**15-inch heavy-lift FPV quadcopter: product brief**

**Who needs it**
- Machine builders who sell survey, delivery and inspection drones. They add their own payload rig, landing gear, battery packs and video antenna to an aircraft that we supply ready to fly.
- They need a flat, open lifting platform that is quick to repair in the field.

**Goals**
- Carry a payload of up to 8 kg under the middle, on M3 fixings.
- Four 15-inch propellers, each giving 60 N of peak thrust for climb and gusts.
- Flown through a nose camera whose view adjusts by hand from level to at least 25° up.
- A damaged rotor, with everything that drives it, comes off and goes on with hand tools. No soldering, and the electronics stay closed.

**Volume**
- 1,000 aircraft a year.

**Size and mass**
- Without propellers, packs and antenna: within 600 x 600 x 90 mm, for the transport case.
- With propellers turning: no more than 950 mm in length or width.
- At most 3.5 kg without packs.

**Environment**
- Outdoors in dry weather, in air up to 40 °C.

**Must mate with**
- Two 8-cell packs in parallel, 29.6 V nominal and 33.6 V full, about 2 kg together, with XT60 plugs. They strap on, and the underside stays free.
- Trade motors: four M4 screws on a 30 mm circle.
- Trade flight electronics: M3 on a 30.5 mm square.
- Micro camera: 20 mm wide, M2 side screws.
- Video antenna: SMA 1/4-36 socket. The video transmitter works at 5.8 GHz and the control receiver at 915 MHz.

**Open**
- Layout, materials, processes and suppliers.

# The design

**1. What a rotor must do**

At the mass limit the aircraft takes off at 3.5 + 2 + 8 = 13.5 kg, or 132 N. Each rotor hovers at 33 N. The asked peak of 4 x 60 = 240 N is 1.8 times the weight. The frame's load case is 60 N upward at any rotor.

**2. Where the rotors go**

Packs lie on top, so the payload has the underside. That puts the packs level with the propellers, and the discs must stay clear of the deck.

- Tight: with 10 mm between discs, they would sweep over the deck's side corners.
- Wide: at the 950 mm limit the rotors sit 402 mm from the centre, and the same arm would bend 2.4 times as far.
- Chosen: a 647 mm diagonal. Neighbouring axes are 457.5 mm apart, the discs 76 mm apart, and the nearest disc passes 20 mm from the deck's nose corner.

**3. Arms as flat bars**

Each arm is a 20 x 10 mm bar of 7075-T6. At its outer root screw, 65 mm from the centre, the moment is 60 N x 258.5 mm = 15.5 N m. The section left beside the hole has a modulus of 15.8 x 10²/6 = 263 mm³, so it sees 59 MPa. Stiffness sets the size: from the plates' edge the arm bends 2.2 mm at 60 N, and at 8 mm thick it would bend 4.4 mm.

Carbon laminate would save about 85 g an arm. Aluminium should stay within the mass limit, is equally stiff in every direction, and takes reamed press fits and knurled nuts directly. Laminate is the first change if payload must grow.

**4. A root that lets one arm go**

The arms lie between a 3 mm clamp plate and a 4 mm body plate. One 4 mm plate, 63 mm wide at its waist, has a second moment of 340 mm⁴. With a 3 mm plate 10 mm below it, clamped as one, the same width reaches about 20,000 mm⁴ before holes.

Two M4 screws, 34 mm apart, hold each arm. A cross-shaped key between the plates takes the four forked tongues and sets their angles. Two dowels in it line up both plates. To change an arm, untape and part its plug, ease the key's two screws half a turn, take out the arm's two and slide it outward.

Six M3 press nuts in the clamp plate take the payload. Their flanges lie on top, so the load pulls them against the plate.

**5. Direct-drive motors**

A wound stator of 380 rpm/V gives 9.55/380 = 0.025 N m/A.

| | Torque | Current |
|---|---|---|
| Hover at 13.5 kg | 0.83 N m | 33 A |
| Lasting rating | 1.0 N m | 40 A |
| Peak, 60 N at about 8,200 rpm | 1.5 N m | 60 A |

No reducer is needed. The rotor is an aluminium bell bonded into a steel ring with fourteen arc magnets. The air gap is 0.3 mm, and 2 mm of steel behind the magnets carries their flux.

The 6 mm shaft slides in two 696 bearings, 16 mm apart. A wave spring preloads them with 8 N/mm x 2.2 mm = 18 N. Thrust bypasses the spring: nut, shaft, retaining screw and washer, lower bearing, motor base, arm.

**6. Propellers with a thick root**

Three blades share 60 N. At about 130 mm radius, 20 N puts 2.4 N m into each root at the hub. The blade is therefore solid and blunt there, tapering from 8.2 to 1.4 mm at the outermost station. A 6.6 mm root would have almost no fatigue margin by estimate in fast forward flight, near 130 km/h. Bending stress falls with the square of the thickness, so 8.2 mm brings it down to (6.6/8.2)² = 65%. The hub is 15 mm high to take such a root. Glass-filled nylon moulds this shape in both hands. Serrations in the bell carry the torque, so the nut only clamps.

**7. Speed controllers out in the wash**

A shared controller in the bay would sit out of the air stream and send three heavy phase leads down every arm. One controller on each arm, 76.5 mm from the rotor axis, is cooled by the propeller and leaves with its arm. A sawn aluminium sink covers the upper six of its twelve transistors. A moulded cradle carries the board, and two cable ties hold it to the arm.

**8. The bay and its leads**

Twelve 25 mm standoffs separate body plate and deck. The distribution board lies lowest, with the flight controller on grommets above it.

- Battery current: hover takes 2.1 kW at the shafts, or 71 A at 29.6 V before losses. Two XT60 sockets carry 120 A lasting. Their joint peak rating of 240 A equals four controllers at their limit.
- Two plus and two minus leads, 12 AWG, join the socket board to the distribution board. 14 AWG leads go on to each arm's three-pole plug.
- The flight controller's sockets have six, three, five and four poles, so no lead fits another's.
- Camera cheeks, socket holder and tail mount stand 0.04 to 0.08 mm proud at the deck, so the deck screws clamp them. Prints vary by more than that, so the holder and mount must be milled to height.
- The camera turns on two M2 screws. Two more run in arc slots that stop it at 0 and 30°.

**Making the pieces, at 1,000 aircraft a year**

- Arms, key, plates and cheeks: routed from 7075-T6 plate and anodised. Inside corners need cutter radii or reliefs.
- Motor base and bell: turned and milled from 6061-T6. Standoffs and propeller washers: turned.
- Rotor ring: turned from S235, with broached magnet grooves. Shaft: 420 stainless, hardened and ground.
- Propellers (PA6-GF30) and cradles (PA6): injection moulded, with draft. The propeller's bore is reamed.
- Heat sink: 6063-T6 profile, sawn to length.
- Socket holder and tail mount: printed in PA12, which suits their undercuts and this volume, then milled to height.
- Boards: FR4, etched; the electronic ones reflowed. Battery pads: die-cut EPDM.
- Bought: stators, magnets, bearings, springs, fasteners, plugs, camera, radio parts.

**Assembly and service**

1. Build and balance the rotors; close the motors.
2. Build each arm with its motor, controller and plug.
3. Press the nuts into the plates. Fit standoffs and stack screws to the body plate.
4. Turn the body over, add key and clamp plate, slide in the arms, then tighten the key.
5. Fit transmitter and socket holder, then drop in the battery harness, soldered on the bench.
6. Add flight controller, camera and tail mount; join and tape the arm plugs.
7. Close the deck with twelve screws and stick on the pads.
8. Test without propellers, then fit them balanced.

The deck's twelve screws open the bay for service.

**Check against the brief**

| Target | Verdict |
|---|---|
| 8 kg payload | By estimate 0.83 of 1.0 N m lasting; the propeller's torque, winding heat and flight to be tested |
| 60 N a rotor | To be tested on a thrust stand; no reserve above the 60 A limit, so a shortfall needs a new blade or a stronger motor |
| 600 x 600 x 90 mm | Met: 516 x 516 x 75 mm |
| 950 mm turning | Met: 839 mm |
| 3.5 kg | To be weighed: the pieces come to about 2.96 kg before leads, which leaves 0.54 kg for them |
| Camera 25° up | Met: 30° |
| Rotor exchange | Met: one plug and four screws, no soldering; plug tape and threadlocker are renewed, and a payload rig that covers the screw heads comes off first |
| Packs, motor, stack, camera and antenna interfaces | Met: two XT60 sockets and strap slots; M4 on 30 mm; M3 on 30.5 mm; 20 mm between cheeks, M2; SMA 1/4-36; radios at 5.8 GHz and 915 MHz |
| M3 payload fixings | Met: six under the middle |
| Air at 40 °C | To be tested: controller estimated 40 K over the air at 40 A; windings and video transmitter still to be worked out |
| Dry weather | Met: open motors, shielded bearings |
| 1,000 a year | Processes chosen for it; machine and assembly hours, for 4,000 arms and motors, not worked out yet |

Weak spots, still open:

- In fast forward flight, near 130 km/h, the blade roots could bear about 1/0.65 = 1.5 times their bending load by estimate, but voids in so thick a moulding would eat into that. The first mouldings need a fatigue test and a check for voids. The thick root may also cost some thrust, which the thrust stand must show.
- The controllers rely on the wash. Under load on a bench they need a fan.
- Each controller's capacitor may carry 16 A of ripple: 16² x 0.01 ohm = 2.6 W. The maker's ripple limit must be checked, and more capacitors added if it falls short. The capacitor's temperature must be measured.
- The motor supply has no fuse, because a blown one could bring the aircraft down. Each controller guards its own branch, but not the leads and boards ahead of it. A short there could start a fire: a fuse for each pack must be worked out, and the buyer asked whether the packs bring one.
- Without landing gear the aircraft stands on screw heads. The builders add that gear; until then it needs a stand.
- The camera's lens stands up to 9 mm ahead of the nose. A guard must be added; the model has none yet.

design.py (build123d, millimetres) builds the pieces and their assembly, and ends with product, the parts list, where each made piece names the folder of its shop programs. Its other words: bodies: what moves as one, the first standing still; joins: how the copies of a body hold; joints: a tree, each at 0 in the pose drawn; holds_by: the pair that keeps a setting, or hand, or load; stops: copies that meet at the end of a range; cables: drawn only; order: each copy with the way it comes from, and how far; show: about six seconds of the product at work; in_place: wound, tied or threaded where it sits; carries: the load of its use; yearly: how many are made in a year; spec: the ratings, loads, sizes and flows of such a product; drives: what moves each axis; tools: tool points with their payload; balances: it walks, flies, swims or balances. Part 1 of 2:

FILE: design.py
"""15-inch heavy-lift FPV quadcopter. The nose points to -y; the aircraft's left is +x."""
import functools
import math

from build123d import *


UP = (Align.CENTER, Align.CENTER, Align.MIN)
DOWN = (Align.CENTER, Align.CENTER, Align.MAX)

# ---- Axes
WHEELBASE = 647
ROTOR_R = WHEELBASE / 2
ROTORS = ("front left", "front right", "rear right", "rear left")
ARM_ANGLES = (-45, -135, 135, 45)
SPINS = (-1, 1, -1, 1)  # +1 turns anticlockwise, seen from above
BLADE_ANGLES = (97, 93, 31, 26)
CAMERA_TILT, CAMERA_TILT_MAX = 20, 30

# ---- Layers of the frame, from the floor up
CLAMP_T, ARM_T, BODY_T, BAY_H, DECK_T = 3, 10, 4, 25, 3
CLAMP_Z = 2.2  # it stands on the heads of the arm screws
ARM_Z = CLAMP_Z + CLAMP_T
ARM_TOP = ARM_Z + ARM_T
BAY_Z = ARM_TOP + BODY_T
DECK_Z = BAY_Z + BAY_H
DECK_TOP = DECK_Z + DECK_T
M2_HOLE, M3_HOLE, M4_HOLE = 2.2, 3.2, 4.2
NIP = 0.04  # what stands in the bay is this much taller than the standoffs at each end, so that the deck screws clamp it
LEAD_HOLE = 2.8  # plated, for the power leads

# ---- Arms: x runs outward from the middle of the aircraft
ARM_W, ARM_HEAD_W, ARM_EDGE = 20, 33, 0.5
ARM_FLARE, ARM_HEAD, ARM_POINT = 293, (312, 334), 367.5
ARM_SCREWS = (31, 65)
TONGUE_W, TONGUE_START, TONGUE_END, FORK_W = 16, 16, 38, 6.6
BRACE_HOLE_AT, BRACE_HOLE = 200, 3.5
MOTOR_PCD, SMALL_PCD, MOTOR_RELIEF = 30, 19, 10.5  # standard motor faces: M4 on 30, M3 on 19
KEY_SCREW_X, KEY_X, KEY_Y, KEY_PLAY, KEY_RELIEF = 25, 31, 25.5, 0.05, 2.2
DOWEL_Y, DOWEL_D, DOWEL_L, DOWEL_DROP, DOWEL_PRESS, DOWEL_HOLE = 20, 3, 14, 1.5, 0.02, 3.1  # two dowels in the key line up both plates
CLAMP_DOWEL_DEPTH, BODY_DOWEL_DEPTH = DOWEL_DROP + 0.3, DOWEL_L - ARM_T - DOWEL_DROP + 0.3
CENTRE_HOLE = 5

# ---- Plates: half outlines as (x, y, corner radius)
PLATE_EDGE = 0.3  # outlines, slots, windows and small holes are broken by this much on both faces, for hands, straps and leads; they are drawn square
DECK_X, BAY_X, NECK_X, NOSE_X, WAIST_X = 60.8, 38.3, 28.6, 26.2, 31.7
NOSE_SIDE = [(27.3, -163.5, 3), (NOSE_X, -161, 3), (NOSE_X, -140, 3), (BAY_X, -128.5, 3)]
TAIL_SIDE = [(BAY_X, 125, 3), (NECK_X, 135.5, 3), (NECK_X, 161, 4), (22.5, 169.3, 3), (16.5, 169.3, 3), (11, 160.5, 3)]
DECK_SIDE = [(0, -161.8, 30), (27.3, -171.7, 4), *NOSE_SIDE, (BAY_X, -80.5, 25), (DECK_X, -65.5, 4), (DECK_X, 65.5, 4), (BAY_X, 80.5, 25), *TAIL_SIDE]
LOBE = [(WAIST_X, 11.5, 3), (DECK_X, 40, 3), (DECK_X, 62.5, 4), (54.5, 68.5, 4), (NECK_X, 47.5, 3), (NECK_X, 60, 3), (BAY_X, 70, 3)]
BODY_SIDE = [(19, -168.3, 3), (21, -170, 3), (27.3, -170, 4), *NOSE_SIDE, *[(x, -y, r) for x, y, r in LOBE[::-1]], *LOBE, *TAIL_SIDE]
CLAMP_SIDE = [(31, -49, 3), (DECK_X, -73.5, 4), (DECK_X, 73.5, 4), (31, 49, 3)]
CLAMP_WINDOW = [(WAIST_X, -11.5, 3), (53.5, -34, 2), (53.5, 34, 2), (WAIST_X, 11.5, 3)]
DECK_WINDOW = [(24.2, -17.5, 2.5), (35.6, -26.5, 2.5), (35.6, 26.5, 2.5), (24.2, 17.5, 2.5)]
DECK_VENT = [(3.5, 63.8, 1.5), (9.5, 63.8, 1.5), (18.5, 73.7, 1.5), (6.5, 73.7, 1.5)]
STRAP_SLOT_W, STRAP_SLOT_R, STRAP_SLOTS = 5.4, 1.2, ((-131.5, -65.5), (68, 127))
DECK_SLOT_Y, DECK_SLOT_L, SIDE_SLOT_X, SIDE_SLOT_W, MIDDLE_SLOT_W = 39.5, 28, 55, 4.2, 6.2
TIE_SLOTS, TIE_SLOT = (-134.5, -122), (11, 3.6)
DECK_HOLE, SPINE_HOLES = (9.5, 118.5), (-64.5, -20, 64.5)
WIRE_HOLE_Y, WIRE_HOLE = -57, 18
STACK, STACK_ACCESS = 30.5, 6  # standard flight stack: M3 on a 30.5 square
VTX_HOLES = 20
GRILLES = (-111.5, 108.5)
GRILLE_HOLES = ((STACK, 3), (25.5, M2_HOLE), (VTX_HOLES, M2_HOLE))
GRILLE_SLOTS, GRILLE_SLOT_W, GRILLE_EYE = ((16.2, 21), (11.3, 12.5)), 2.7, (6.5, 2.5)
NOSE_POST, MIDDLE_POST, CORNER_POST, TAIL_POST = (23.4, -166), (23, 63.5), (56.4, 60), (18.2, 162.7)
STANDOFF_D, STANDOFF_THREAD, STANDOFF_DRILL, STANDOFF_EDGE = 5, 8, 10, 0.3
COUNTERSINK = 6.8
ROOT_NUT_HOLE, NUT_HOLE, KNURL_BITE = 6.4, 4.5, 0.08  # the knurls stand 0.2 proud and broach the plate; they are drawn as a plain press
ROOT_NUT, FITTING_NUT = (8.7, 2, 1.5), (6, 1, CLAMP_T)  # flange, its height, length of the shank
CLAMP_NUTS = [(0, -37), (0, -30), (-14.5, -31), (0, 30.5), (14.5, 31), (0, 45.5)]
BODY_NUTS = [(0, -142), (0, -80), (0, 80), (0, 142)]
DECK_NUTS = [(-18.4, -126), (18.4, -126)]

# ---- Battery pads
PAD_T = 3
PAD_SIDE = [(16.5, 0, 4), (24.5, -6.5, 2.5), (20.5, -11.5, 2.5), (12, -7.5, 5)]
PAD_INNER_X, PAD_OUTER_X, PAD_FRONT_Y, PAD_REAR_Y = 3.3, 52.7, -101.5, 97.5

# ---- Camera: standard micro mount, 20 between the cheeks, M2
CAMERA_W, CAMERA_H, CAMERA_L, CAMERA_Y = 20, 19, 14, -157
CAMERA_Z = BAY_Z + BAY_H / 2
LENS_D, LENS_NECK, LENS_FROM, LENS_TO = 16, 12, 14, 20.5
CHEEK_T, CHEEK_Y, CHEEK_L, CHEEK_WAIST, TAB_L, TAB_SHORT, TAB_RELIEF = 2, -153, 20, 3, 11.3, 0.2, 1.1
TAB_SLOT_W, TAB_PLAY = CHEEK_T + 0.1, 0.03
TAB_SLOT_RUN = TAB_L + TAB_PLAY - math.sqrt(TAB_SLOT_W ** 2 - CHEEK_T ** 2)  # a tab's four corners bear in the round ends of its slot
CHEEK_X = (CAMERA_W + CHEEK_T) / 2
TILT_SLOT_R, TILT_WASHER_T = 6, 0.3  # a second screw runs in an arc slot, whose ends stop the tilt

# ---- Motor 4214: z from the underside of its base
MOTOR_D, MOTOR_H = 49, 32.5
BASE_D, BASE_FOOT_D, BASE_T, BASE_CONE = 48, 44, 5, 3
BASE_WINDOW, BASE_SPOKE, LEAD_GAP = (12.5, 20.5), 8.5, 11.5
STATOR_D, STATOR_H, STATOR_BORE, STATOR_Z, STATOR_SHOULDER, TEETH = 42, 14, 18, 8, 21, 12
YOKE_R, TOOTH_W, SHOE_R, SLOT_MOUTH, COIL_END = 12, 3.2, 19.9, 2, 2.5
BEARING_BORE, BEARING_D, BEARING_W, BEARING_RACE, BEARING_Z, TUBE_BORE = 6, 15, 5, 8.9, (3, 19), 13  # 696
BALL_D, BALL_PCD, BALL_PLAY = 2.8, 10.5, 0.02
TUBE_TOP = BEARING_Z[1] + BEARING_W
GLUE_PLAY, LEAD_IN, SEAT_PRESS = 0.04, 0.3, 0.015
RING_Z, RING_TOP, RING_BORE, RING_MOUTH, SPIGOT_D = 6.5, 24, 44.6, 0.8, 47
POLES, MAGNET_W, MAGNET_T, AIR_GAP = 14, 6.5, 1.2, 0.3  # arc magnets; the 2 mm of ring behind them carry 1.6 T at most
MAGNET_R = STATOR_D / 2 + AIR_GAP
GROOVE_R, GROOVE_W = MAGNET_R + MAGNET_T + GLUE_PLAY / 2, MAGNET_W + 4 * GLUE_PLAY  # a shallow groove in the ring spaces each magnet
SPIGOT_Z = STATOR_Z + STATOR_H
BELL_BORE, BELL_CEILING, BELL_SHOULDER, BELL_TOP, BELL_TOP_D, BELL_SEAT_D = 43.6, 27.5, 27.5, 31.3, 39, 19
VENTS, VENT_D, VENT_R, VENT_H, VENT_TOP, WINDOW_R, WINDOW_W, WINDOW_ARC = 6, 16, 25.8, 2.5, 26.3, 13.5, 4.4, 26
SERRATIONS, SERRATION_R, SERRATION_DEPTH = 24, 5.2, 0.6  # they bite into the propeller's hub and carry its torque
SHAFT_D, SHAFT_TOP, SHAFT_THREAD_Z, SHAFT_EYE, SHAFT_EYE_DEPTH = 6, 59.5, 44, 2.5, 4
COLLAR_D, HUB_BORE, HUB_PRESS, JOURNAL_PLAY, RETAINER_THREAD, RETAINER_DRILL = 8.5, 6.5, 0.03, 0.01, 7, 9
# The shaft slides through both bearings. A wave spring under its collar preloads them with 18 N, 15 to 21 over the stack's tolerance;
# the thrust bypasses it, through the retaining washer and the lower bearing.
WAVE_BORE, WAVE_D, WAVE_FREE, WAVE_FITTED = 6.3, 8.8, 3.8, 1.6
COLLAR_Z = TUBE_TOP + WAVE_FITTED
RETAINER_D, RETAINER_T = 8, 0.8  # the retaining washer reaches past the corner of the 696's inner ring and bears on its face

# ---- Propeller 15 x 7 x 3. Stations: radius, trailing edge, leading edge, blade angle, thickness, height of the pitch axis
BLADES, HUB_D, HUB_H, PROP_BORE, BORE_LAND, BORE_MOUTH, HUB_DRAFT = 3, 24, 15, 6.02, 5, 6.8, 1  # the land is reamed, and centres the hub on the shaft
BLADE = [(8, -7.5, 7.6, 28, 8.2, 7), (25, -9.9, 11.7, 26.8, 7.2, 7.5), (42, -12.9, 15.7, 25.2, 6.2, 8), (58, -14.8, 18.2, 23, 5.4, 8.3),
         (75, -15.1, 19.2, 20.3, 4.8, 8.5), (91, -14.3, 18.9, 17.3, 4.3, 8.7), (108, -13, 17.7, 14.7, 3.8, 8.8), (124, -11.6, 16, 12.8, 3.3, 8.8),
         (141, -10.2, 13.9, 11.4, 2.8, 8.8), (157, -8.8, 11.5, 10.2, 2.4, 8.8), (174, -7.4, 9, 9.3, 1.9, 8.8), (191, -6, 6.3, 8.5, 1.4, 8.8)]
BLADE_BACK, ROOT_BACK = 0.92, 0.55  # the share of the thickness that lies above the chord
ROOT_END, ROOT_FILLET = 75, 0.6  # inside this radius the aerofoil fills out into a blunt root, which a fillet blends into the hub
PROP_D, TIP_W, TIP_CORNER = 381, 7.5, 5
BLADE_LAND = 0.6  # edges keep a land for the mould's parting
HUB_PARTING = BLADE[0][5]
POCKET_R, POCKET_D, CORING_D, POCKET_DEPTH = 7.6, 5, 3.8, 12.5
WASHER_D, WASHER_T, WASHER_BORE, WASHER_EDGE = 19, 2, 6.2, 0.8

# ---- Speed controller: x from its middle, z from the top of the arm
MOTOR_AMPS = 60  # the limit that each controller holds its motor to
ESC_R, ESC_L, ESC_W, ESC_T, ESC_Z = 247, 41, 24.4, 2, 3.2
ESC_TOP = ESC_Z + ESC_T
ESC_PAD_X, ESC_POWER_Y, ESC_PHASE_Y, ESC_SIGNAL_Y, ESC_CAP_Y = 18.2, 8.8, 7.6, 4.8, 2.5
FET, FET_ROWS = (6, 5, 1), (2.6, 10)
SINK_L, SINK_T, SINK_RAIL, SINK_GROOVES, SINK_GROOVE, SINK_BEVEL = 29, 2.4, 1, 6, (1.8, 1.2), 1.4
GAP_PAD_T, GAP_PAD_SQUEEZE = 1.25, 0.25
SINK_Z = ESC_TOP + FET[2] + GAP_PAD_T - GAP_PAD_SQUEEZE
TAPE_L, TAPE_T = 32, 0.4
CRADLE_L, CRADLE_W, CRADLE_T, CRADLE_FLOOR, CRADLE_LEDGE, EAR_W, EAR_H = 61, 26.6, 2, 1.4, 1.2, 2, 6
TIE_X, TIE_W, TIE_T, TIE_HEAD = 19.3, 2.5, 1, (4.4, 3.4, 4)
CAP_D, CAP_L, CAP_X, CAP_LEAD, CAP_BED = 12.5, 20, -21.3, 0.8, 0.1
CAP_Z = CRADLE_FLOOR + CAP_BED + CAP_D / 2
PLUG_R, PLUG_Z, PLUG_W, PLUG_H, PLUG_L, SHEATH_L, PLUG_PITCH = 108, 22.5, 19.6, 7.6, 14, 10, 6.6
PLUG_TAPE_L, SHEATH_RIBS, SHEATH_GROOVE = 13, 3, (0.8, 0.3)
BUNDLE_R, BUNDLE_L, BUNDLE_SIZE, BUNDLE_WALL = 287, 12, (10.8, 4.2), 0.4  # the sleeve round the three phase leads

# ---- Flight stack and video transmitter
SPACER_H, PDB_SIZE, PDB_T, PDB_CORNER = 5, (44, 64), 2.5, 3
PDB_Z = BAY_Z + SPACER_H
PDB_TOP = PDB_Z + PDB_T
PDB_ARM_X, PDB_ARM_Y, PDB_SIGNAL_Y, PDB_BATTERY_X, PDB_PLUS_Y, PDB_MINUS_Y = 18.2, (6.5, 23.5), 29.3, 2.9, 0, 24
SH_PITCH, SH_SETBACK, SH_HEIGHT = 1, 3.4, 1.5  # standard JST SH side-entry sockets, mouths at the board's edge
HARNESS_X, CAMERA_PLUG_X, VTX_PLUG_X, RECEIVER_PLUG_X = -4.5, 6, -5.5, 5  # six, three, five and four poles: no lead fits another's socket
FC_SIZE, FC_T, FC_HOLE, FC_CORNER, GROMMET_D, GROMMET_LIP = 40.6, 1.6, 4, 3, 6, 1.2
GROMMET_Z = PDB_TOP + SPACER_H
FC_Z = GROMMET_Z + GROMMET_LIP
FC_TOP = FC_Z + FC_T
VTX_SIZE, VTX_GAP = (25, 37, 6.5), 3
VTX_Z = BAY_Z + VTX_GAP

# ---- Tail: standard XT60 sockets (pins 7.2 apart) and SMA jack (two-hole flange, 12.2)
SOCKET_X, SOCKET_Y, SOCKET_L, SOCKET_W, SOCKET_H, SOCKET_PITCH, SOCKET_PROUD = 14.4, 146, 15.5, 8.1, 16, 7.2, 1
SOCKET_CUP, SOCKET_CUP_D, SOCKET_CUP_HOLE, SOCKET_PLAY = 4.5, 4.4, 4.5, 0.3
INLET_SIZE, INLET_T, INLET_CORNER, INLET_Y = (56, 20), 2.5, 2, 141.5  # the board that both sockets are soldered through
INLET_SCREW_X, INLET_PLUS_X, INLET_MINUS_X, INLET_PAD_Y = 25, 9, 19, 136.6
INLET_TOP = DECK_TOP + SOCKET_PROUD - SOCKET_H
INLET_Z = INLET_TOP - INLET_T
HOLDER_FRONT, HOLDER_BACK, HOLDER_WALL, HOLDER_FLOOR, HOLDER_POST, HOLDER_FIN, HOLDER_WINDOW, LUG_H = 140, 152, 2.5, 1.2, 6, 1, (7, 2, 18), 5
TAPPING_PILOT, TAPPING_HOLE = 1.7, 2.4
SLEEVE_D, SLEEVE_BORE, SLEEVE_MOUTH, CRUSH_RIB, CRUSH = 8.6, 5.3, 0.8, 1.2, 0.04  # three ribs in each sleeve grip its standoff
MOUNT_X, MOUNT_WALL, MOUNT_WEB_Z = 16.5, 2.4, 30.5
MOUNT_Z, MOUNT_TOP = BAY_Z + LUG_H, DECK_Z + NIP
MOUNT_SEAM_Y, MOUNT_SEAM = 187.5, (0.8, 37)
SMA_Y, SMA_Z, SMA_LEAN, SMA_HOLES, SMA_SHELF, SMA_FLANGE_T = 180.5, 40.4, 20, 12.2, 5, 1.6
MOUNT_SHELF = [(SMA_Y + (SMA_Z - z) / math.tan(math.radians(SMA_LEAN)), z, 0) for z in (38, MOUNT_TOP)]
MOUNT_SIDE = [(165, MOUNT_Z, 0), (189, MOUNT_Z, 2), (194, 28.5, 2), (194, 37.5, 1.5), *MOUNT_SHELF, (165, MOUNT_TOP, 0)]
DIPOLE_Y, DIPOLE_Z, DIPOLE_SPAN, DIPOLE_HUB, DIPOLE_SQUEEZE, DIPOLE_EAR_X = 184, 28.5, 150, 4, 0.3, 20.5
DIPOLE_THROAT, DIPOLE_MOUTH = 3.2, 4.6  # the dipole clips in from below, with its lead on
RECEIVER = (12, 3, 12)


# ---------------------------------------------------------------- helpers
def outline(corners):
    """A face through corners (x, y, radius)."""
    with BuildSketch() as sketch:
        with BuildLine():
            Polyline(*[corner[:2] for corner in corners], close=True)
        make_face()
        for x, y, radius in corners:
            if radius:
                fillet(sketch.vertices().sort_by_distance((x, y, 0))[0], radius)
    face = sketch.face()
    return face if face.normal_at().Z > 0 else -face


def flipped(corners, sx=1, sy=1):
    return [(sx * x, sy * y, radius) for x, y, radius in corners]


def both_sides(half):
    """A half outline and its mirror image across x = 0."""
    return half + flipped([corner for corner in half[::-1] if corner[0]], sx=-1)


def pair(x, y):
    return [(x, y), (-x, y)]


def four(x, y):
    return pair(x, y) + pair(x, -y)


def polar(radius, angle):
    return radius * math.cos(math.radians(angle)), radius * math.sin(math.radians(angle))


def half_section(points):
    """Points (radius, z) as a face that revolves about z."""
    return Plane.XZ * outline([(r, z, 0) for r, z in points])


PLAIN_POSTS = pair(*NOSE_POST) + four(*MIDDLE_POST) + pair(*TAIL_POST)
CORNER_POSTS = four(*CORNER_POST)
KEY_BOLTS = pair(KEY_SCREW_X, 0)
DOWELS = [(0, DOWEL_Y), (0, -DOWEL_Y)]
ROOT_BOLTS = [polar(r, angle) for angle in ARM_ANGLES for r in ARM_SCREWS] + KEY_BOLTS
STACK_POSTS = four(STACK / 2, STACK / 2)
VTX_POSTS = [(x, GRILLES[1] + y) for x, y in four(VTX_HOLES / 2, VTX_HOLES / 2)]
MOTOR_BOLTS = [polar(MOTOR_PCD / 2, 45 + 90 * k) for k in range(4)]
CAMERA_SIDES = [Pos(side * CAMERA_W / 2, 0, z) * Rot(0, side * 90, 0) for side in (1, -1) for z in (0, TILT_SLOT_R)]
FET_PLACES = [(x, k * ESC_PHASE_Y) for x in FET_ROWS for k in (-1, 0, 1)]
ESC_POWER_PADS = [(-ESC_PAD_X, side * ESC_POWER_Y) for side in (-1, 1)]  # plus, minus
ESC_PHASE_PADS = [(ESC_PAD_X, k * ESC_PHASE_Y) for k in (-1, 0, 1)]
INLET_SCREWS = pair(INLET_SCREW_X, SOCKET_Y)


def shared_cutouts():
    """Strap slots and cheek slots, alike in the deck and the body plate."""
    with BuildSketch() as sketch:
        for y0, y1 in STRAP_SLOTS:
            outer = NECK_X + STRAP_SLOT_W
            slot = [(NECK_X, y0), (outer, y0 + STRAP_SLOT_W), (outer, y1 - STRAP_SLOT_W), (NECK_X, y1)]
            for side in (1, -1):
                add(outline([(side * x, y, STRAP_SLOT_R) for x, y in slot]))
        with Locations(*pair(CHEEK_X, CHEEK_Y)):
            SlotCenterToCenter(TAB_SLOT_RUN, TAB_SLOT_W, rotation=90)
    return sketch.sketch


def socket_outline(grow=0):
    """The XT60 face: square at the plus end, bevelled at the minus end (+x)."""
    x, y, bevel = SOCKET_L / 2 + grow, SOCKET_W / 2 + grow, 2.4 + grow / 2
    return outline([(-x, -y, 1.2), (x - bevel, -y, 1.2), (x, bevel - y, 1.2), (x, y - bevel, 1.2), (x - bevel, y, 1.2), (-x, y, 1.2)])


SOCKET_PLACES = [Pos(SOCKET_X, SOCKET_Y), Pos(-SOCKET_X, SOCKET_Y) * Rot(0, 0, 180)]


# ---------------------------------------------------------------- frame
def make_arm():
    side = [(TONGUE_START, FORK_W / 2, 1), (TONGUE_START, TONGUE_W / 2, 1), (TONGUE_END, TONGUE_W / 2, 4), (TONGUE_END + 4, ARM_W / 2, 4),
            (ARM_FLARE, ARM_W / 2, 70), (ARM_HEAD[0], ARM_HEAD_W / 2, 14), (ARM_HEAD[1], ARM_HEAD_W / 2, 10)]
    fork = [(STACK / math.sqrt(2) + FORK_W / 2, FORK_W / 2, FORK_W / 2 - 0.1)]  # clears the head of a stack screw
    with BuildPart() as arm:
        extrude(outline(fork + side + [(ARM_POINT, 0, 3.5)] + flipped((fork + side)[::-1], sy=-1)), ARM_T)
        chamfer(arm.edges().group_by(Axis.Z)[0] + arm.edges().group_by(Axis.Z)[-1], ARM_EDGE)
        with Locations(*[(r, 0) for r in ARM_SCREWS]):
            Hole(M4_HOLE / 2)
        with Locations((BRACE_HOLE_AT, 0)):
            Hole(BRACE_HOLE / 2)
        with Locations((ROTOR_R, 0)):
            Hole(MOTOR_RELIEF / 2)
            with Locations(*MOTOR_BOLTS):
                Hole(M4_HOLE / 2)
            with PolarLocations(SMALL_PCD / 2, 4, start_angle=45):
                Hole(M3_HOLE / 2)
    return arm.part


def make_arm_key():
    start, half = TONGUE_START - KEY_PLAY, TONGUE_W / 2 + KEY_PLAY
    with BuildPart() as key:
        with BuildSketch() as plan:
            RectangleRounded(2 * KEY_X, 2 * KEY_Y, 1)
            with PolarLocations(start, 4, start_angle=45):
                Rectangle(2 * KEY_X, 2 * half, align=(Align.MIN, Align.CENTER), mode=Mode.SUBTRACT)
                with Locations((KEY_RELIEF / 2, half - KEY_RELIEF / 2), (KEY_RELIEF / 2, KEY_RELIEF / 2 - half)):
                    Circle(KEY_RELIEF, mode=Mode.SUBTRACT)
            fillet([v for v in plan.vertices() if Vector(v).length > KEY_Y], 1.5)
        extrude(amount=ARM_T)
        Hole(CENTRE_HOLE / 2)
        with Locations(*KEY_BOLTS):
            Hole(M4_HOLE / 2)
        with Locations(*DOWELS):
            Hole((DOWEL_D - DOWEL_PRESS) / 2)
    return key.part


def make_clamp_plate():
    with BuildPart() as plate:
        extrude(outline(both_sides(CLAMP_SIDE)), CLAMP_T)
        for side in (1, -1):
            extrude(outline(flipped(CLAMP_WINDOW, sx=side)), CLAMP_T, mode=Mode.SUBTRACT)
        for places, d in ((ROOT_BOLTS, M4_HOLE), (STACK_POSTS, STACK_ACCESS), (CLAMP_NUTS, NUT_HOLE), ([(0, 0)], CENTRE_HOLE)):
            with Locations(*places):
                Hole(d / 2)
        with Locations(*[(x, y, CLAMP_T) for x, y in DOWELS]):
            Hole(DOWEL_HOLE / 2, CLAMP_DOWEL_DEPTH)
    return plate.part


def make_body_plate():
    with BuildPart() as plate:
        extrude(outline(both_sides(BODY_SIDE)), BODY_T)
        extrude(shared_cutouts(), BODY_T, mode=Mode.SUBTRACT)
        with BuildSketch():
            with Locations(*[(0, y) for y in GRILLES]):
                for square, d in GRILLE_HOLES:
                    with GridLocations(square, square, 2, 2):
                        Circle(d / 2)
                for radius, length in GRILLE_SLOTS:
                    with PolarLocations(radius, 4):
                        SlotOverall(length, GRILLE_SLOT_W, rotation=90)
                with PolarLocations(GRILLE_EYE[0], 4):
                    Circle(GRILLE_EYE[1] / 2)
        extrude(amount=BODY_T, mode=Mode.SUBTRACT)
        for places, d in ((ROOT_BOLTS, ROOT_NUT_HOLE), (STACK_POSTS + PLAIN_POSTS, M3_HOLE), (BODY_NUTS, NUT_HOLE), ([(0, WIRE_HOLE_Y)], WIRE_HOLE)):
            with Locations(*places):
                Hole(d / 2)
        with Locations(*[Pos(x, y) * Rot(180, 0, 0) for x, y in CORNER_POSTS]):  # the arms lie under these heads
            CounterSinkHole(M3_HOLE / 2, COUNTERSINK / 2, counter_sink_angle=90)
        with Locations(*[Pos(x, y) * Rot(180, 0, 0) for x, y in DOWELS]):
            Hole(DOWEL_HOLE / 2, BODY_DOWEL_DEPTH)
    return plate.part


def make_deck():
    with BuildPart() as deck:
        extrude(outline(both_sides(DECK_SIDE)), DECK_T)
        extrude(shared_cutouts(), DECK_T, mode=Mode.SUBTRACT)
        with BuildSketch():
            for sx in (1, -1):
                add(outline(flipped(DECK_WINDOW, sx)))
                for sy in (1, -1):
                    add(outline(flipped(DECK_VENT, sx, sy)))
            for x, width in ((-SIDE_SLOT_X, SIDE_SLOT_W), (0, MIDDLE_SLOT_W), (SIDE_SLOT_X, SIDE_SLOT_W)):
                with Locations(*[(x, k * DECK_SLOT_Y) for k in (-1, 0, 1)]):
                    SlotOverall(DECK_SLOT_L, width, rotation=90)
            with Locations(*[(0, y) for y in TIE_SLOTS]):
                SlotOverall(*TIE_SLOT)
            with Locations(*SOCKET_PLACES):
                add(socket_outline(SOCKET_PLAY))
        extrude(amount=DECK_T, mode=Mode.SUBTRACT)
        for places, d in ((PLAIN_POSTS + CORNER_POSTS, M3_HOLE), (DECK_NUTS, NUT_HOLE), (pair(*DECK_HOLE) + [(0, y) for y in SPINE_HOLES], M2_HOLE)):
            with Locations(*places):
                Hole(d / 2)
    return deck.part


def make_camera_cheek():
    """Lies flat: x runs aft from the middle of the tabs, y up from the camera's axis."""
    x, y, tab = CHEEK_L / 2, BAY_H / 2 + NIP, TAB_L / 2
    with BuildPart() as cheek:
        with BuildSketch():
            add(outline([(-x, -y, 0.5), (x, -y, 0.5), (x, 3 - y, 2), (x - CHEEK_WAIST, 0, 12), (x, y - 3, 2), (x, y, 0.5), (-x, y, 0.5),
                         (-x, y - 3, 2), (1.5 - x, y - 6, 3), (-x - 1, 0, 7), (1.5 - x, 6 - y, 3), (-x, 3 - y, 2)]))
            with Locations((0, (DECK_T - BODY_T) / 2)):
                RectangleRounded(2 * tab, BAY_H + BODY_T + DECK_T - 2 * TAB_SHORT, 0.5)
            with Locations(*four(tab + TAB_RELIEF, y)):
                Circle(TAB_RELIEF, mode=Mode.SUBTRACT)
            with Locations((3.2, 0)):
                SlotOverall(12, 3, rotation=90, mode=Mode.SUBTRACT)
            with Locations((CAMERA_Y - CHEEK_Y, 0)):
                SlotArc(Edge.make_circle(TILT_SLOT_R, start_angle=91 - CAMERA_TILT_MAX, end_angle=89), M2_HOLE, mode=Mode.SUBTRACT)
        extrude(amount=CHEEK_T)
        with Locations((CAMERA_Y - CHEEK_Y, 0)):
            Hole(M2_HOLE / 2)
    return cheek.part


def make_standoff():
    with BuildPart() as post:
        Cylinder(STANDOFF_D / 2, BAY_H, align=UP)
        chamfer(post.edges().filter_by(GeomType.CIRCLE), STANDOFF_EDGE)
        for end in (Pos(0, 0, BAY_H), Rot(180, 0, 0)):
            with Locations(end):
                Hole(3 / 2, STANDOFF_THREAD)
                Hole(2.5 / 2, STANDOFF_DRILL)
    return post.part


def make_battery_pad():
    with BuildPart() as pad:
        extrude(outline(both_sides(PAD_SIDE)), PAD_T)
    return pad.part


# ---------------------------------------------------------------- motor
def base_windows():
    """Four windows between the spokes; the inboard one opens through the rim for the leads."""
    with BuildSketch() as sketch:
        Circle(BASE_WINDOW[1])
        Circle(BASE_WINDOW[0], mode=Mode.SUBTRACT)
        for angle in (45, -45):
            Rectangle(MOTOR_D, BASE_SPOKE, rotation=angle, mode=Mode.SUBTRACT)
        fillet(sketch.vertices(), 2.2)
        with Locations((-sum(BASE_WINDOW) / 2, 0)):
            RectangleRounded(MOTOR_D / 4, LEAD_GAP, 2.2, align=(Align.MAX, Align.CENTER))
    return sketch.sketch


def make_motor_base():
    tube, seat, c = (STATOR_BORE - GLUE_PLAY) / 2, (BEARING_D - SEAT_PRESS) / 2, LEAD_IN
    lower, upper = BEARING_Z[0] + BEARING_W, BEARING_Z[1]
    with BuildPart() as base:
        revolve(half_section([(seat + c, 0), (BASE_FOOT_D / 2, 0), (BASE_D / 2, BASE_CONE), (BASE_D / 2, BASE_T), (STATOR_SHOULDER / 2, BASE_T),
                              (STATOR_SHOULDER / 2, STATOR_Z), (tube, STATOR_Z), (tube, TUBE_TOP - c), (tube - c, TUBE_TOP), (seat + c, TUBE_TOP), (seat, TUBE_TOP - c),
                              (seat, upper), (TUBE_BORE / 2, upper), (TUBE_BORE / 2, lower), (seat, lower), (seat, c)]), Axis.Z)
        extrude(base_windows(), BASE_T, mode=Mode.SUBTRACT)
        with Locations(*MOTOR_BOLTS):
            Hole(4 / 2)
    return base.part


def make_rotor_ring():
    with BuildPart() as ring:
        r, c = MOTOR_D / 2, LEAD_IN
        revolve(half_section([(RING_BORE / 2 + RING_MOUTH, RING_Z), (r - c, RING_Z), (r, RING_Z + c), (r, RING_TOP), (SPIGOT_D / 2, RING_TOP), (SPIGOT_D / 2, SPIGOT_Z),
                              (RING_BORE / 2, SPIGOT_Z), (RING_BORE / 2, RING_Z + RING_MOUTH)]), Axis.Z)
        with BuildSketch():
            with PolarLocations(GROOVE_R, POLES):
                Rectangle(2 * MAGNET_T, GROOVE_W)
            Circle(GROOVE_R, mode=Mode.INTERSECT)
        extrude(amount=RING_TOP, mode=Mode.SUBTRACT)
    return ring.part


def bell_windows():
    with BuildSketch() as sketch:
        for k in range(VENTS):
            SlotArc(Edge.make_circle(WINDOW_R, start_angle=360 / VENTS * k - WINDOW_ARC / 2, end_angle=360 / VENTS * k + WINDOW_ARC / 2), WINDOW_W)
    return sketch.sketch


def serration():
    """One radial groove of the propeller seat, as a 90 degree cutter leaves it."""
    size = SERRATION_DEPTH
    with BuildPart() as groove:
        extrude(Plane.YZ.offset(SERRATION_R) * outline([(0, MOTOR_H - size, 0), (size, MOTOR_H, 0), (-size, MOTOR_H, 0)]), BELL_SEAT_D / 2 - SERRATION_R + 1)
        with Locations((SERRATION_R, 0, MOTOR_H)):
            Cone(0, size, size, align=DOWN)
    return groove.part


def make_bell():
    r, spigot, bore, c = MOTOR_D / 2, (SPIGOT_D - GLUE_PLAY) / 2, BELL_BORE / 2, LEAD_IN
    with BuildPart() as bell:
        revolve(half_section([(bore, SPIGOT_Z), (spigot - c, SPIGOT_Z), (spigot, SPIGOT_Z + c), (spigot, RING_TOP), (r, RING_TOP), (r, BELL_SHOULDER), (BELL_TOP_D / 2, BELL_TOP),
                              (BELL_SEAT_D / 2, BELL_TOP), (BELL_SEAT_D / 2, MOTOR_H - c), (BELL_SEAT_D / 2 - c, MOTOR_H), (HUB_BORE / 2, MOTOR_H), (HUB_BORE / 2, BELL_CEILING),
                              (bore - 1, BELL_CEILING), (bore, BELL_CEILING - 1)]), Axis.Z)
        extrude(bell_windows(), MOTOR_H, mode=Mode.SUBTRACT)
        with Locations((0, 0, VENT_TOP)), PolarLocations(VENT_R, VENTS):  # the spigot stays whole under the vents: it centres the ring, and every magnet stops on its end
            Cylinder(VENT_D / 2, VENT_H, align=DOWN, mode=Mode.SUBTRACT)
        with PolarLocations(0, SERRATIONS):
            add(serration(), mode=Mode.SUBTRACT)
    return bell.part


def make_shaft():
    journal, seat, r, c = (BEARING_BORE - JOURNAL_PLAY) / 2, (HUB_BORE + HUB_PRESS) / 2, SHAFT_D / 2, LEAD_IN
    with BuildPart() as shaft:
        revolve(half_section([(0, BEARING_Z[0]), (journal - c, BEARING_Z[0]), (journal, BEARING_Z[0] + c), (journal, COLLAR_Z), (COLLAR_D / 2, COLLAR_Z), (COLLAR_D / 2, BELL_CEILING),
                              (seat, BELL_CEILING), (seat, MOTOR_H - 1), (r, MOTOR_H - c), (r, SHAFT_TOP - 0.6), (r - 0.6, SHAFT_TOP), (0, SHAFT_TOP)]), Axis.Z)
        with Locations((0, 0, SHAFT_TOP)):
            CounterSinkHole(SHAFT_EYE / 2, SHAFT_EYE / 2 + 0.3, SHAFT_EYE_DEPTH, 60)
        with Locations(Pos(0, 0, BEARING_Z[0]) * Rot(180, 0, 0)):
            Hole(3 / 2, RETAINER_THREAD)
            Hole(2.5 / 2, RETAINER_DRILL)
    return shaft.part


def make_stator_core():
    with BuildPart() as core:
        with BuildSketch(Plane.XY.offset(STATOR_Z)):
            Circle(STATOR_D / 2)
            Circle(SHOE_R, mode=Mode.SUBTRACT)
            with PolarLocations(SHOE_R, TEETH, start_angle=180 / TEETH):
                Rectangle(4, SLOT_MOUTH, mode=Mode.SUBTRACT)
            with PolarLocations((YOKE_R + SHOE_R) / 2, TEETH):
                Rectangle(SHOE_R - YOKE_R + 1, TOOTH_W)
            Circle(YOKE_R)
            Circle(STATOR_BORE / 2, mode=Mode.SUBTRACT)
        extrude(amount=STATOR_H)
    return core.part


def make_winding():
    inner, outer = YOKE_R + 0.2, SHOE_R - 0.8
    with BuildPart() as coil:
        for r in (inner, outer):
            with BuildSketch(Plane.YZ.offset(r).shift_origin((r, 0, STATOR_Z + STATOR_H / 2))):
                RectangleRounded(2 * r * math.tan(math.pi / TEETH) - 0.5, STATOR_H + 2 * COIL_END, COIL_END)
        loft()
        with Locations((0, 0, STATOR_Z)):
            Box(STATOR_D, TOOTH_W, STATOR_H, align=UP, mode=Mode.SUBTRACT)
    with BuildPart() as winding:
        with PolarLocations(0, TEETH):
            add(coil.part)
        with BuildSketch(Plane.XY.offset(SPIGOT_Z + 0.2)):  # the wires that cross from coil to coil
            Circle(inner + 1)
            Circle(inner - 1.2, mode=Mode.SUBTRACT)
        extrude(amount=1.2)
        with Locations((-sum(BASE_WINDOW) / 2, 0, 0.5)):  # the three lead joints, in one sleeve
            Box(3, 10, STATOR_Z - COIL_END + 0.5, align=UP)
    return winding.part


def make_magnet():
    """An arc with parallel sides; its origin is the middle of its inner face's lower edge."""
    with BuildPart() as magnet:
        with BuildSketch():
            with Locations((-MAGNET_R, 0)):
                Circle(MAGNET_R + MAGNET_T)
                Circle(MAGNET_R, mode=Mode.SUBTRACT)
            Rectangle(4 * MAGNET_T, MAGNET_W, mode=Mode.INTERSECT)
        extrude(amount=STATOR_H)
    return magnet.part


# ---------------------------------------------------------------- propeller
def blade_section(station, hand):
    """A flat-bottomed aerofoil, thickest at 30% of the chord, that grows blunt toward the root; hand +1 leads toward +y."""
    r, trailing, leading, angle, thickness, height = station
    chord = [0, 0.03, 0.1, 0.2, 0.33, 0.5, 0.7, 0.85, 1]
    aerofoil = [0, 0.42, 0.76, 0.95, 1, 0.95, 0.74, 0.45, 0]
    root = [0, 0.44, 0.78, 0.96, 1, 1, 1, 0.8, 0]
    blunt = max(0, (ROOT_END - r) / (ROOT_END - BLADE[0][0]))
    fullness = [slim + blunt * (full - slim) for slim, full in zip(aerofoil, root)]
    above = BLADE_BACK + blunt * (ROOT_BACK - BLADE_BACK)

    def skin(share, land):
        ys = [leading + (trailing - leading) * s for s in chord]
        return [Vector(r, hand * y, height + y * math.tan(math.radians(angle)) + land + share * (thickness - BLADE_LAND) * f) for y, f in zip(ys, fullness)]

    back, face = skin(above, BLADE_LAND / 2), skin(above - 1, -BLADE_LAND / 2)
    knots = [math.sqrt(s) for s in chord]
    return Face(Wire([Edge.make_spline(back, parameters=knots), Edge.make_line(back[-1], face[-1]), Edge.make_spline(face, parameters=knots), Edge.make_line(face[0], back[0])]))


@functools.cache
def propeller(hand):
    lean = math.tan(math.radians(HUB_DRAFT))
    with BuildPart() as blade:
        loft([blade_section(station, hand) for station in BLADE])
        plan = [(0, PROP_D / 4, 0), (PROP_D / 4, PROP_D / 4, 0), (PROP_D / 2, TIP_W / 2, TIP_CORNER)]
        extrude(outline(plan + flipped(plan[::-1], sy=-1)), 2 * HUB_H, both=True, mode=Mode.INTERSECT)
    with BuildPart() as prop:
        revolve(half_section([(0, 0), (HUB_D / 2 - lean * HUB_PARTING, 0), (HUB_D / 2, HUB_PARTING), (HUB_D / 2 - lean * (HUB_H - HUB_PARTING), HUB_H), (0, HUB_H)]), Axis.Z)
        with PolarLocations(0, BLADES):
            add(blade.part)
        curves = [edge for edge in prop.edges() if edge.geom_type not in (GeomType.LINE, GeomType.CIRCLE)]
        fillet([edge for edge in curves if math.hypot(edge.center().X, edge.center().Y) < HUB_D / 2 + ROOT_FILLET], ROOT_FILLET)
        with Locations(Rot(180, 0, 0)):
            CounterSinkHole(PROP_BORE / 2, BORE_MOUTH / 2, counter_sink_angle=90)
        with Locations((0, 0, BORE_LAND)):
            Cone(PROP_BORE / 2, PROP_BORE / 2 + lean * (HUB_H - BORE_LAND), HUB_H - BORE_LAND, align=UP, mode=Mode.SUBTRACT)
        with Locations((0, 0, HUB_H - POCKET_DEPTH)), PolarLocations(POCKET_R, 4):
            Cone(POCKET_D / 2 - lean * POCKET_DEPTH, POCKET_D / 2, POCKET_DEPTH, align=UP, mode=Mode.SUBTRACT)
        with PolarLocations(POCKET_R, 4, start_angle=45):  # cored from below for even walls
            Cone(CORING_D / 2, CORING_D / 2 - lean * POCKET_DEPTH, POCKET_DEPTH, align=UP, mode=Mode.SUBTRACT)
    return prop.part


def make_propeller_ccw():
    return propeller(1)


def make_propeller_cw():
    return propeller(-1)


def make_propeller_washer():
    with BuildPart() as washer:
        Cylinder(WASHER_D / 2, WASHER_T, align=UP)
        chamfer(washer.edges().sort_by(Axis.Z)[-1], WASHER_EDGE)
        Hole(WASHER_BORE / 2)
    return washer.part


# ---------------------------------------------------------------- speed controller
def make_controller_board():
    with BuildPart() as board:
        with BuildSketch():
            RectangleRounded(ESC_L, ESC_W, 1)
        extrude(amount=ESC_T)
        with Locations(*ESC_POWER_PADS, *ESC_PHASE_PADS):
            Hole(LEAD_HOLE / 2)
    return board.part


def sink_section():
    """Points (across, up) of the profile: a rail on each edge of the board, and grooves for the air."""
    half, drop, (width, depth) = ESC_W / 2, SINK_Z - ESC_TOP, SINK_GROOVE
    pitch = (ESC_W - 2 * SINK_BEVEL - 1) / SINK_GROOVES
    points = [(-half, -drop), (SINK_RAIL - half, -drop), (SINK_RAIL - half, 0), (half - SINK_RAIL, 0), (half - SINK_RAIL, -drop), (half, -drop),
              (half, SINK_T - SINK_BEVEL), (half - SINK_BEVEL, SINK_T)]
    for k in range(SINK_GROOVES):
        y = ((SINK_GROOVES - 1) / 2 - k) * pitch
        points += [(y + width / 2, SINK_T), (y + width / 2, SINK_T - depth), (y - width / 2, SINK_T - depth), (y - width / 2, SINK_T)]
    return points + [(SINK_BEVEL - half, SINK_T), (-half, SINK_T - SINK_BEVEL)]


def make_heat_sink():
    with BuildPart() as sink:
        extrude(Plane.YZ * outline([(y, z, 0) for y, z in sink_section()]), SINK_L / 2, both=True)
    return sink.part


def make_cradle():
    ear_x, waist_l = ESC_L / 2 + 0.4, TAPE_L + 1
    with BuildPart() as cradle:
        with BuildSketch():
            RectangleRounded(CRADLE_L, CRADLE_W, 1)
            Rectangle(2 * ear_x, CRADLE_W, mode=Mode.SUBTRACT)
            Rectangle(2 * ear_x, ARM_W)
        extrude(amount=CRADLE_T)
        with BuildSketch(Plane.XY.offset(CRADLE_T)):
            with Locations(*four((CRADLE_L / 2 + ear_x) / 2, (CRADLE_W - EAR_W) / 2)):
                RectangleRounded(CRADLE_L / 2 - ear_x - 1, EAR_W, 0.9)
        extrude(amount=EAR_H - CRADLE_T, taper=1)
        Box(waist_l + 2, ESC_W, ESC_Z, align=UP)
        with BuildSketch(Plane.YZ.shift_origin((0, 0, CRADLE_FLOOR + ESC_Z / 2))):  # room for the ties and for the parts under the board
            RectangleRounded(ESC_W - 2 * CRADLE_LEDGE, ESC_Z, 0.4)
        extrude(amount=ear_x, both=True, mode=Mode.SUBTRACT)
        with Locations((0, 0, CAP_Z)):  # the capacitor's saddle, at both ends
            Cylinder(CAP_D / 2 + CAP_BED, CRADLE_L, rotation=(0, 90, 0), mode=Mode.SUBTRACT)
        Box(waist_l, CRADLE_W, TAPE_T, align=UP, mode=Mode.SUBTRACT)
    return cradle.part

def make_tape():
    half, top = ESC_W / 2, SINK_Z + SINK_T
    with BuildPart() as tape:
        with BuildSketch(Plane.YZ):
            wrapped = add(outline(both_sides([(half, TAPE_T, 0), (half, top - SINK_BEVEL, 0), (half - SINK_BEVEL, top, 0)])))
            offset(amount=TAPE_T)
            add(wrapped, mode=Mode.SUBTRACT)
        extrude(amount=TAPE_L / 2, both=True)
    return tape.part


def make_cable_tie():
    height = ARM_T + CRADLE_FLOOR
    with BuildPart() as tie:
        with BuildSketch(Plane.YZ.shift_origin((0, 0, CRADLE_FLOOR - height / 2))):
            RectangleRounded(ARM_W + 2 * TIE_T, height + 2 * TIE_T, TIE_T)
            Rectangle(ARM_W, height, mode=Mode.SUBTRACT)
        extrude(amount=TIE_W / 2, both=True)
        with Locations((0, ARM_W / 2 + TIE_HEAD[1] / 2, -0.5)):
            Box(*TIE_HEAD, align=DOWN)
    return tie.part


def make_capacitor():
    land = ESC_TOP + CAP_LEAD / 2
    with BuildPart() as cap:
        with BuildSketch(Plane.YZ.shift_origin((0, 0, CAP_Z)).offset(CAP_X)):
            Circle(CAP_D / 2)
        extrude(amount=-CAP_L)
        fillet(cap.edges().filter_by(GeomType.CIRCLE), 0.8)
        for y in (ESC_CAP_Y, -ESC_CAP_Y):
            with Locations((CAP_X - 0.5, y, land)):
                Box(-CAP_X - ESC_PAD_X + 1.5, CAP_LEAD, CAP_LEAD, align=(Align.MIN, Align.CENTER, Align.CENTER))
    return cap.part


def make_arm_plug(male):
    """One half of a three-pole plug, its face at x = 0 and its tail toward +x."""
    with BuildPart() as plug:
        with BuildSketch(Plane.YZ):
            RectangleRounded(PLUG_W, PLUG_H, 2.5)
        extrude(amount=PLUG_L / 2)
        with BuildSketch(Plane.YZ):
            RectangleRounded(PLUG_W - 2, PLUG_H - 2, 1.5)
        extrude(amount=5 if male else -5, mode=Mode.SUBTRACT if male else Mode.ADD)
    return plug.part


def make_plug_sheath():
    with BuildPart() as sheath:
        with BuildSketch(Plane.YZ.offset(PLUG_L / 2)):
            RectangleRounded(PLUG_W + 1, PLUG_H + 1, 3)
            with GridLocations(PLUG_PITCH, 0, 3, 1):
                Circle(2.2, mode=Mode.SUBTRACT)
        extrude(amount=SHEATH_L)
        width, depth = SHEATH_GROOVE
        with Locations((PLUG_L / 2 + SHEATH_L / 2, 0, 0)), GridLocations(SHEATH_L / (SHEATH_RIBS + 1), 0, SHEATH_RIBS, 1):
            with Locations((0, 0, (PLUG_H + 1) / 2), (0, 0, -(PLUG_H + 1) / 2)):
                Box(width, PLUG_W, 2 * depth, mode=Mode.SUBTRACT)
    return sheath.part


def make_plug_tape():
    """Keeps the two halves of a plug mated."""
    with BuildPart() as tape:
        with BuildSketch(Plane.YZ):
            RectangleRounded(PLUG_W + 2 * TAPE_T, PLUG_H + 2 * TAPE_T, 2.5 + TAPE_T)
            RectangleRounded(PLUG_W, PLUG_H, 2.5, mode=Mode.SUBTRACT)
        extrude(amount=PLUG_TAPE_L / 2, both=True)
    return tape.part


def make_lead_sleeve():
    width, height = BUNDLE_SIZE
    with BuildPart() as sleeve:
        with BuildSketch(Plane.YZ):
            SlotOverall(width, height)
            SlotOverall(width - 2 * BUNDLE_WALL, height - 2 * BUNDLE_WALL, mode=Mode.SUBTRACT)
        extrude(amount=BUNDLE_L)
    return sleeve.part


# ---------------------------------------------------------------- flight stack
def make_distribution_board():
    with BuildPart() as board:
        with BuildSketch():
            RectangleRounded(*PDB_SIZE, PDB_CORNER)
        extrude(amount=PDB_T)
        with Locations(*STACK_POSTS):
            Hole(M3_HOLE / 2)
        with Locations(*pair(PDB_BATTERY_X, PDB_PLUS_Y), *pair(PDB_BATTERY_X, PDB_MINUS_Y), *[place for y in PDB_ARM_Y for place in four(PDB_ARM_X, y)]):
            Hole(LEAD_HOLE / 2)
    return board.part


def make_flight_controller():
    with BuildPart() as board:
        with BuildSketch():
            RectangleRounded(FC_SIZE, FC_SIZE, FC_CORNER)
        extrude(amount=FC_T)
        with Locations(*STACK_POSTS):
            Hole(FC_HOLE / 2)
    return board.part


def make_grommet():
    top = 2 * GROMMET_LIP + FC_T
    with BuildPart() as grommet:
        revolve(half_section([(1.55, 0), (GROMMET_D / 2, 0), (GROMMET_D / 2, GROMMET_LIP), (FC_HOLE / 2, GROMMET_LIP), (FC_HOLE / 2, top - GROMMET_LIP),
                              (GROMMET_D / 2, top - GROMMET_LIP), (GROMMET_D / 2, top), (1.55, top)]), Axis.Z)
    return grommet.part


def make_transmitter():
    width, length, height = VTX_SIZE
    with BuildPart() as vtx:
        with BuildSketch():
            RectangleRounded(width, length, 2)
        extrude(amount=height)
        with Locations((0, 0, height)), GridLocations(2.2, 0, 7, 1):
            Box(1.2, length, 2, align=DOWN, mode=Mode.SUBTRACT)
        with Locations(Rot(180, 0, 0)), GridLocations(VTX_HOLES, VTX_HOLES, 2, 2):
            Hole(2 / 2, height - 1.5)
        with Locations((0, length / 2, 2.5)):  # MMCX socket
            Cylinder(1.8, 6, rotation=(90, 0, 0))
    return vtx.part


def make_camera():
    """Its origin lies on the tilt axis; it looks along -y."""
    with BuildPart() as camera:
        Box(CAMERA_W, CAMERA_L, CAMERA_H)
        fillet(camera.edges().filter_by(Axis.Y), 2)
        with BuildSketch(Plane.XZ):
            Circle(LENS_NECK / 2)
        extrude(amount=LENS_FROM)
        with BuildSketch(Plane.XZ.offset(LENS_FROM)):
            Circle(LENS_D / 2)
        extrude(amount=LENS_TO - LENS_FROM)
        chamfer(camera.edges().sort_by(Axis.Y)[0], 0.6)
        with BuildSketch(Plane.XZ.offset(LENS_TO)):
            Circle(LENS_NECK / 2)
        extrude(amount=-1.5, mode=Mode.SUBTRACT)
        with Locations(*CAMERA_SIDES):
            Hole(2 / 2, 5)
    return camera.part


def make_lens():
    with BuildPart() as lens:
        with BuildSketch(Plane.XZ.offset(LENS_TO - 1.5)):
            Circle(LENS_NECK / 2)
        extrude(amount=1.3)
        fillet(lens.edges().sort_by(Axis.Y)[0], 1.1)
    return lens.part


# ---------------------------------------------------------------- tail
def make_socket():
    """A plain XT60, male; z = 0 is its underside, on the socket board."""
    with BuildPart() as socket:
        extrude(socket_outline(), SOCKET_H)
        extrude(Pos(0, 0, SOCKET_H) * socket_outline(-0.9), -8, mode=Mode.SUBTRACT)
        with Locations(*pair(SOCKET_PITCH / 2, 0)):
            Hole(3.5 / 2)
        with Locations((0, 0, SOCKET_H - 8)), GridLocations(0, 3.6, 1, 2):
            Box(1.6, 1.6, 2, align=DOWN, mode=Mode.SUBTRACT)
    return socket.part


def make_socket_pin():
    top, cup = SOCKET_H - 1, SOCKET_CUP_D / 2
    with BuildPart() as pin:
        revolve(half_section([(0, -SOCKET_CUP), (cup, -SOCKET_CUP), (cup, 0), (1.75, 0), (1.75, top - 0.6), (1.15, top), (0, top)]), Axis.Z)
    return pin.part


def make_socket_board():
    """Joins both sockets in parallel; the four leads are soldered into holes along its front edge."""
    with BuildPart() as board:
        with BuildSketch():
            RectangleRounded(*INLET_SIZE, INLET_CORNER)
        extrude(amount=INLET_T)
        with Locations((0, -INLET_Y)):
            with Locations(*SOCKET_PLACES), Locations(*pair(SOCKET_PITCH / 2, 0)):
                Hole(SOCKET_CUP_HOLE / 2)
            with Locations(*pair(INLET_PLUS_X, INLET_PAD_Y), *pair(INLET_MINUS_X, INLET_PAD_Y)):
                Hole(LEAD_HOLE / 2)
            with Locations(*INLET_SCREWS):
                Hole(TAPPING_HOLE / 2)
    return board.part


@functools.cache
def sleeve_bore(height):
    """The bore of a sleeve on a standoff, with its crush ribs and a lead-in from below."""
    tip = STANDOFF_D / 2 - CRUSH
    with BuildPart(mode=Mode.PRIVATE) as bore:
        with BuildSketch():
            Circle(SLEEVE_BORE / 2)
            with PolarLocations(tip, 3, start_angle=90):
                Rectangle(CRUSH_RIB, CRUSH_RIB, mode=Mode.SUBTRACT)
            Circle(tip)
        extrude(amount=height)
        Cone(tip + 0.6, tip - 0.1, SLEEVE_MOUTH, align=UP)
    return bore.part


def make_socket_holder():
    """Carries the socket board against the push and pull of the battery plugs; z = 0 is the floor of the bay, and the deck clamps its back wall."""
    width, seat, length, middle = INLET_SIZE[0], INLET_Z - BAY_Z, HOLDER_BACK - HOLDER_FRONT, (HOLDER_FRONT + HOLDER_BACK) / 2
    window, sill, lintel = HOLDER_WINDOW
    with BuildPart() as holder:
        with BuildSketch():
            with Locations((0, middle)):
                Rectangle(width, length)
            with Locations((0, HOLDER_FRONT)):  # room for a press nut
                SlotOverall(length, window, rotation=90, mode=Mode.SUBTRACT)
        extrude(amount=HOLDER_FLOOR)
        with BuildSketch():
            with Locations(*pair(INLET_SCREW_X, middle)):
                Rectangle(HOLDER_POST, length)
            with Locations(*pair(SOCKET_X, middle)):  # a fin between the poles of each socket
                Rectangle(HOLDER_FIN, length)
        extrude(amount=seat)
        with Locations((0, HOLDER_BACK + HOLDER_WALL / 2)):
            Box(width, HOLDER_WALL, BAY_H + NIP, align=UP)
        with BuildSketch():
            with Locations(*pair(*TAIL_POST)):
                Circle(SLEEVE_D / 2)
                Rectangle(SLEEVE_D, TAIL_POST[1] - HOLDER_BACK, align=(Align.CENTER, Align.MAX))
        extrude(amount=LUG_H)
        with Locations(*pair(*TAIL_POST)):
            add(sleeve_bore(LUG_H), mode=Mode.SUBTRACT)
        with Locations((0, HOLDER_BACK + HOLDER_WALL / 2, sill)):
            Box(window, HOLDER_WALL, lintel - sill, align=UP, mode=Mode.SUBTRACT)
        with Locations(*[(x, y, seat) for x, y in INLET_SCREWS]):
            Hole(TAPPING_PILOT / 2, 6)
    return holder.part


SMA_PLACE = Pos(0, SMA_Y, SMA_Z) * Rot(-SMA_LEAN, 0, 0)


def make_tail_mount():
    """Drawn where it stands in the aircraft."""
    side = Plane.YZ * outline(MOUNT_SIDE)
    inner = MOUNT_X - MOUNT_WALL
    with BuildPart() as mount:
        extrude(side, MOUNT_X, both=True)
        with Locations(SMA_PLACE * Pos(0, -8, -SMA_SHELF)):  # hollow under the shelf that carries the jack
            Box(2 * inner, 2 * (MOUNT_X + 4), BAY_H, align=DOWN, mode=Mode.SUBTRACT)
        with Locations((0, 165, MOUNT_Z)):  # open ahead of the shelf, for the receiver
            Box(2 * inner, 8, BAY_H, align=UP, mode=Mode.SUBTRACT)
        with BuildSketch(Plane.XY.offset(MOUNT_Z)):
            with Locations(*pair(*TAIL_POST)):
                Circle(SLEEVE_D / 2)
        extrude(amount=MOUNT_TOP - MOUNT_Z)
        with Locations((0, TAIL_POST[1] - 1, MOUNT_WEB_Z)):
            Box(2 * TAIL_POST[0], 2, MOUNT_TOP - MOUNT_WEB_Z, align=UP)
        for sx in (1, -1):  # ears round the dipole
            ear = [(inner, DIPOLE_Y - 11, 0), (MOUNT_X, DIPOLE_Y - 11, 0), (DIPOLE_EAR_X, DIPOLE_Y - 3, 2), (DIPOLE_EAR_X, DIPOLE_Y + 3.5, 1.5), (inner, DIPOLE_Y + 3.5, 0)]
            extrude(Pos(0, 0, MOUNT_Z) * outline(flipped(ear, sx)), 2 * (DIPOLE_Z - MOUNT_Z))
        with Locations(*[(x, y, MOUNT_Z) for x, y in pair(*TAIL_POST)]):
            add(sleeve_bore(MOUNT_TOP - MOUNT_Z), mode=Mode.SUBTRACT)
        with Locations((0, MOUNT_SEAM_Y, MOUNT_SEAM[1])):  # the seam between the jack's shelf and the tail bar
            Box(2 * MOUNT_X, MOUNT_SEAM[0], BAY_H, align=UP, mode=Mode.SUBTRACT)
        with Locations((0, DIPOLE_Y, DIPOLE_Z)):
            Cylinder((DIPOLE_HUB - DIPOLE_SQUEEZE) / 2, 2 * DIPOLE_EAR_X, rotation=(0, 90, 0), mode=Mode.SUBTRACT)
        slit = both_sides([(DIPOLE_THROAT / 2, DIPOLE_Z, 0), (DIPOLE_THROAT / 2, DIPOLE_Z - 1.8, 0), (DIPOLE_MOUTH / 2, MOUNT_Z, 0)])
        extrude(Plane.YZ * Pos(DIPOLE_Y, 0) * outline(slit), DIPOLE_EAR_X, both=True, mode=Mode.SUBTRACT)
        with BuildSketch(Plane(SMA_PLACE).offset(1)):
            Circle(2.4)
            with Locations(*pair(SMA_HOLES / 2, 0)):
                Circle(TAPPING_PILOT / 2)
            with Locations(*pair(inner - 2.2, -0.5)):
                SlotOverall(7, 3.4, rotation=90)
            with Locations((0, -7.5)):
                SlotOverall(5, 1.8, rotation=90)
        extrude(amount=-SMA_SHELF - 2, mode=Mode.SUBTRACT)
    return mount.part


def make_sma_jack():
    with BuildPart() as jack:
        with BuildSketch():
            SlotOverall(16, 5.8)
            with Locations(*pair(SMA_HOLES / 2, 0)):
                Circle(1.2, mode=Mode.SUBTRACT)
        extrude(amount=SMA_FLANGE_T)
        revolve(half_section([(0, -3), (2.1, -3), (2.1, 0.5), (2.7, 0.5), (2.7, 3.5), (3.15, 4), (3.15, 10), (2.7, 10.5), (2.7, 11.5), (2.3, 11.5), (2.3, 9.5), (0, 9.5)]), Axis.Z)
    return jack.part


def make_dipole():
    tip, hub = DIPOLE_SPAN / 2, DIPOLE_EAR_X - 0.5
    half = [(DIPOLE_HUB / 2, hub), (0.8, hub + 1), (0.8, tip - 15), (1.6, tip - 14.5), (1.6, tip - 0.6), (1, tip), (0, tip)]
    with BuildPart() as dipole:
        revolve(half_section([(r, -z) for r, z in half[::-1]] + half), Axis.Z)
    return dipole.part


# ---------------------------------------------------------------- standard parts
def make_block(length, width, height):
    with BuildPart() as block:
        Box(length, width, height, align=UP)
    return block.part


def make_ring(bore, outside, height):
    with BuildPart() as ring:
        Cylinder(outside / 2, height, align=UP)
        Hole(bore / 2)
    return ring.part


def make_outer_race():
    with BuildPart() as race:
        add(make_ring(BEARING_RACE + 0.2, BEARING_D, BEARING_W))
        with Locations((0, 0, BEARING_W / 2)):  # the track that the balls fill
            Torus(BALL_PCD / 2, BALL_D / 2)
    return race.part


def make_inner_race():
    with BuildPart() as race:
        add(make_ring(BEARING_BORE, BEARING_RACE, BEARING_W))
        with Locations((0, 0, BEARING_W / 2)):
            Torus(BALL_PCD / 2, BALL_D / 2 + BALL_PLAY, mode=Mode.SUBTRACT)
    return race.part
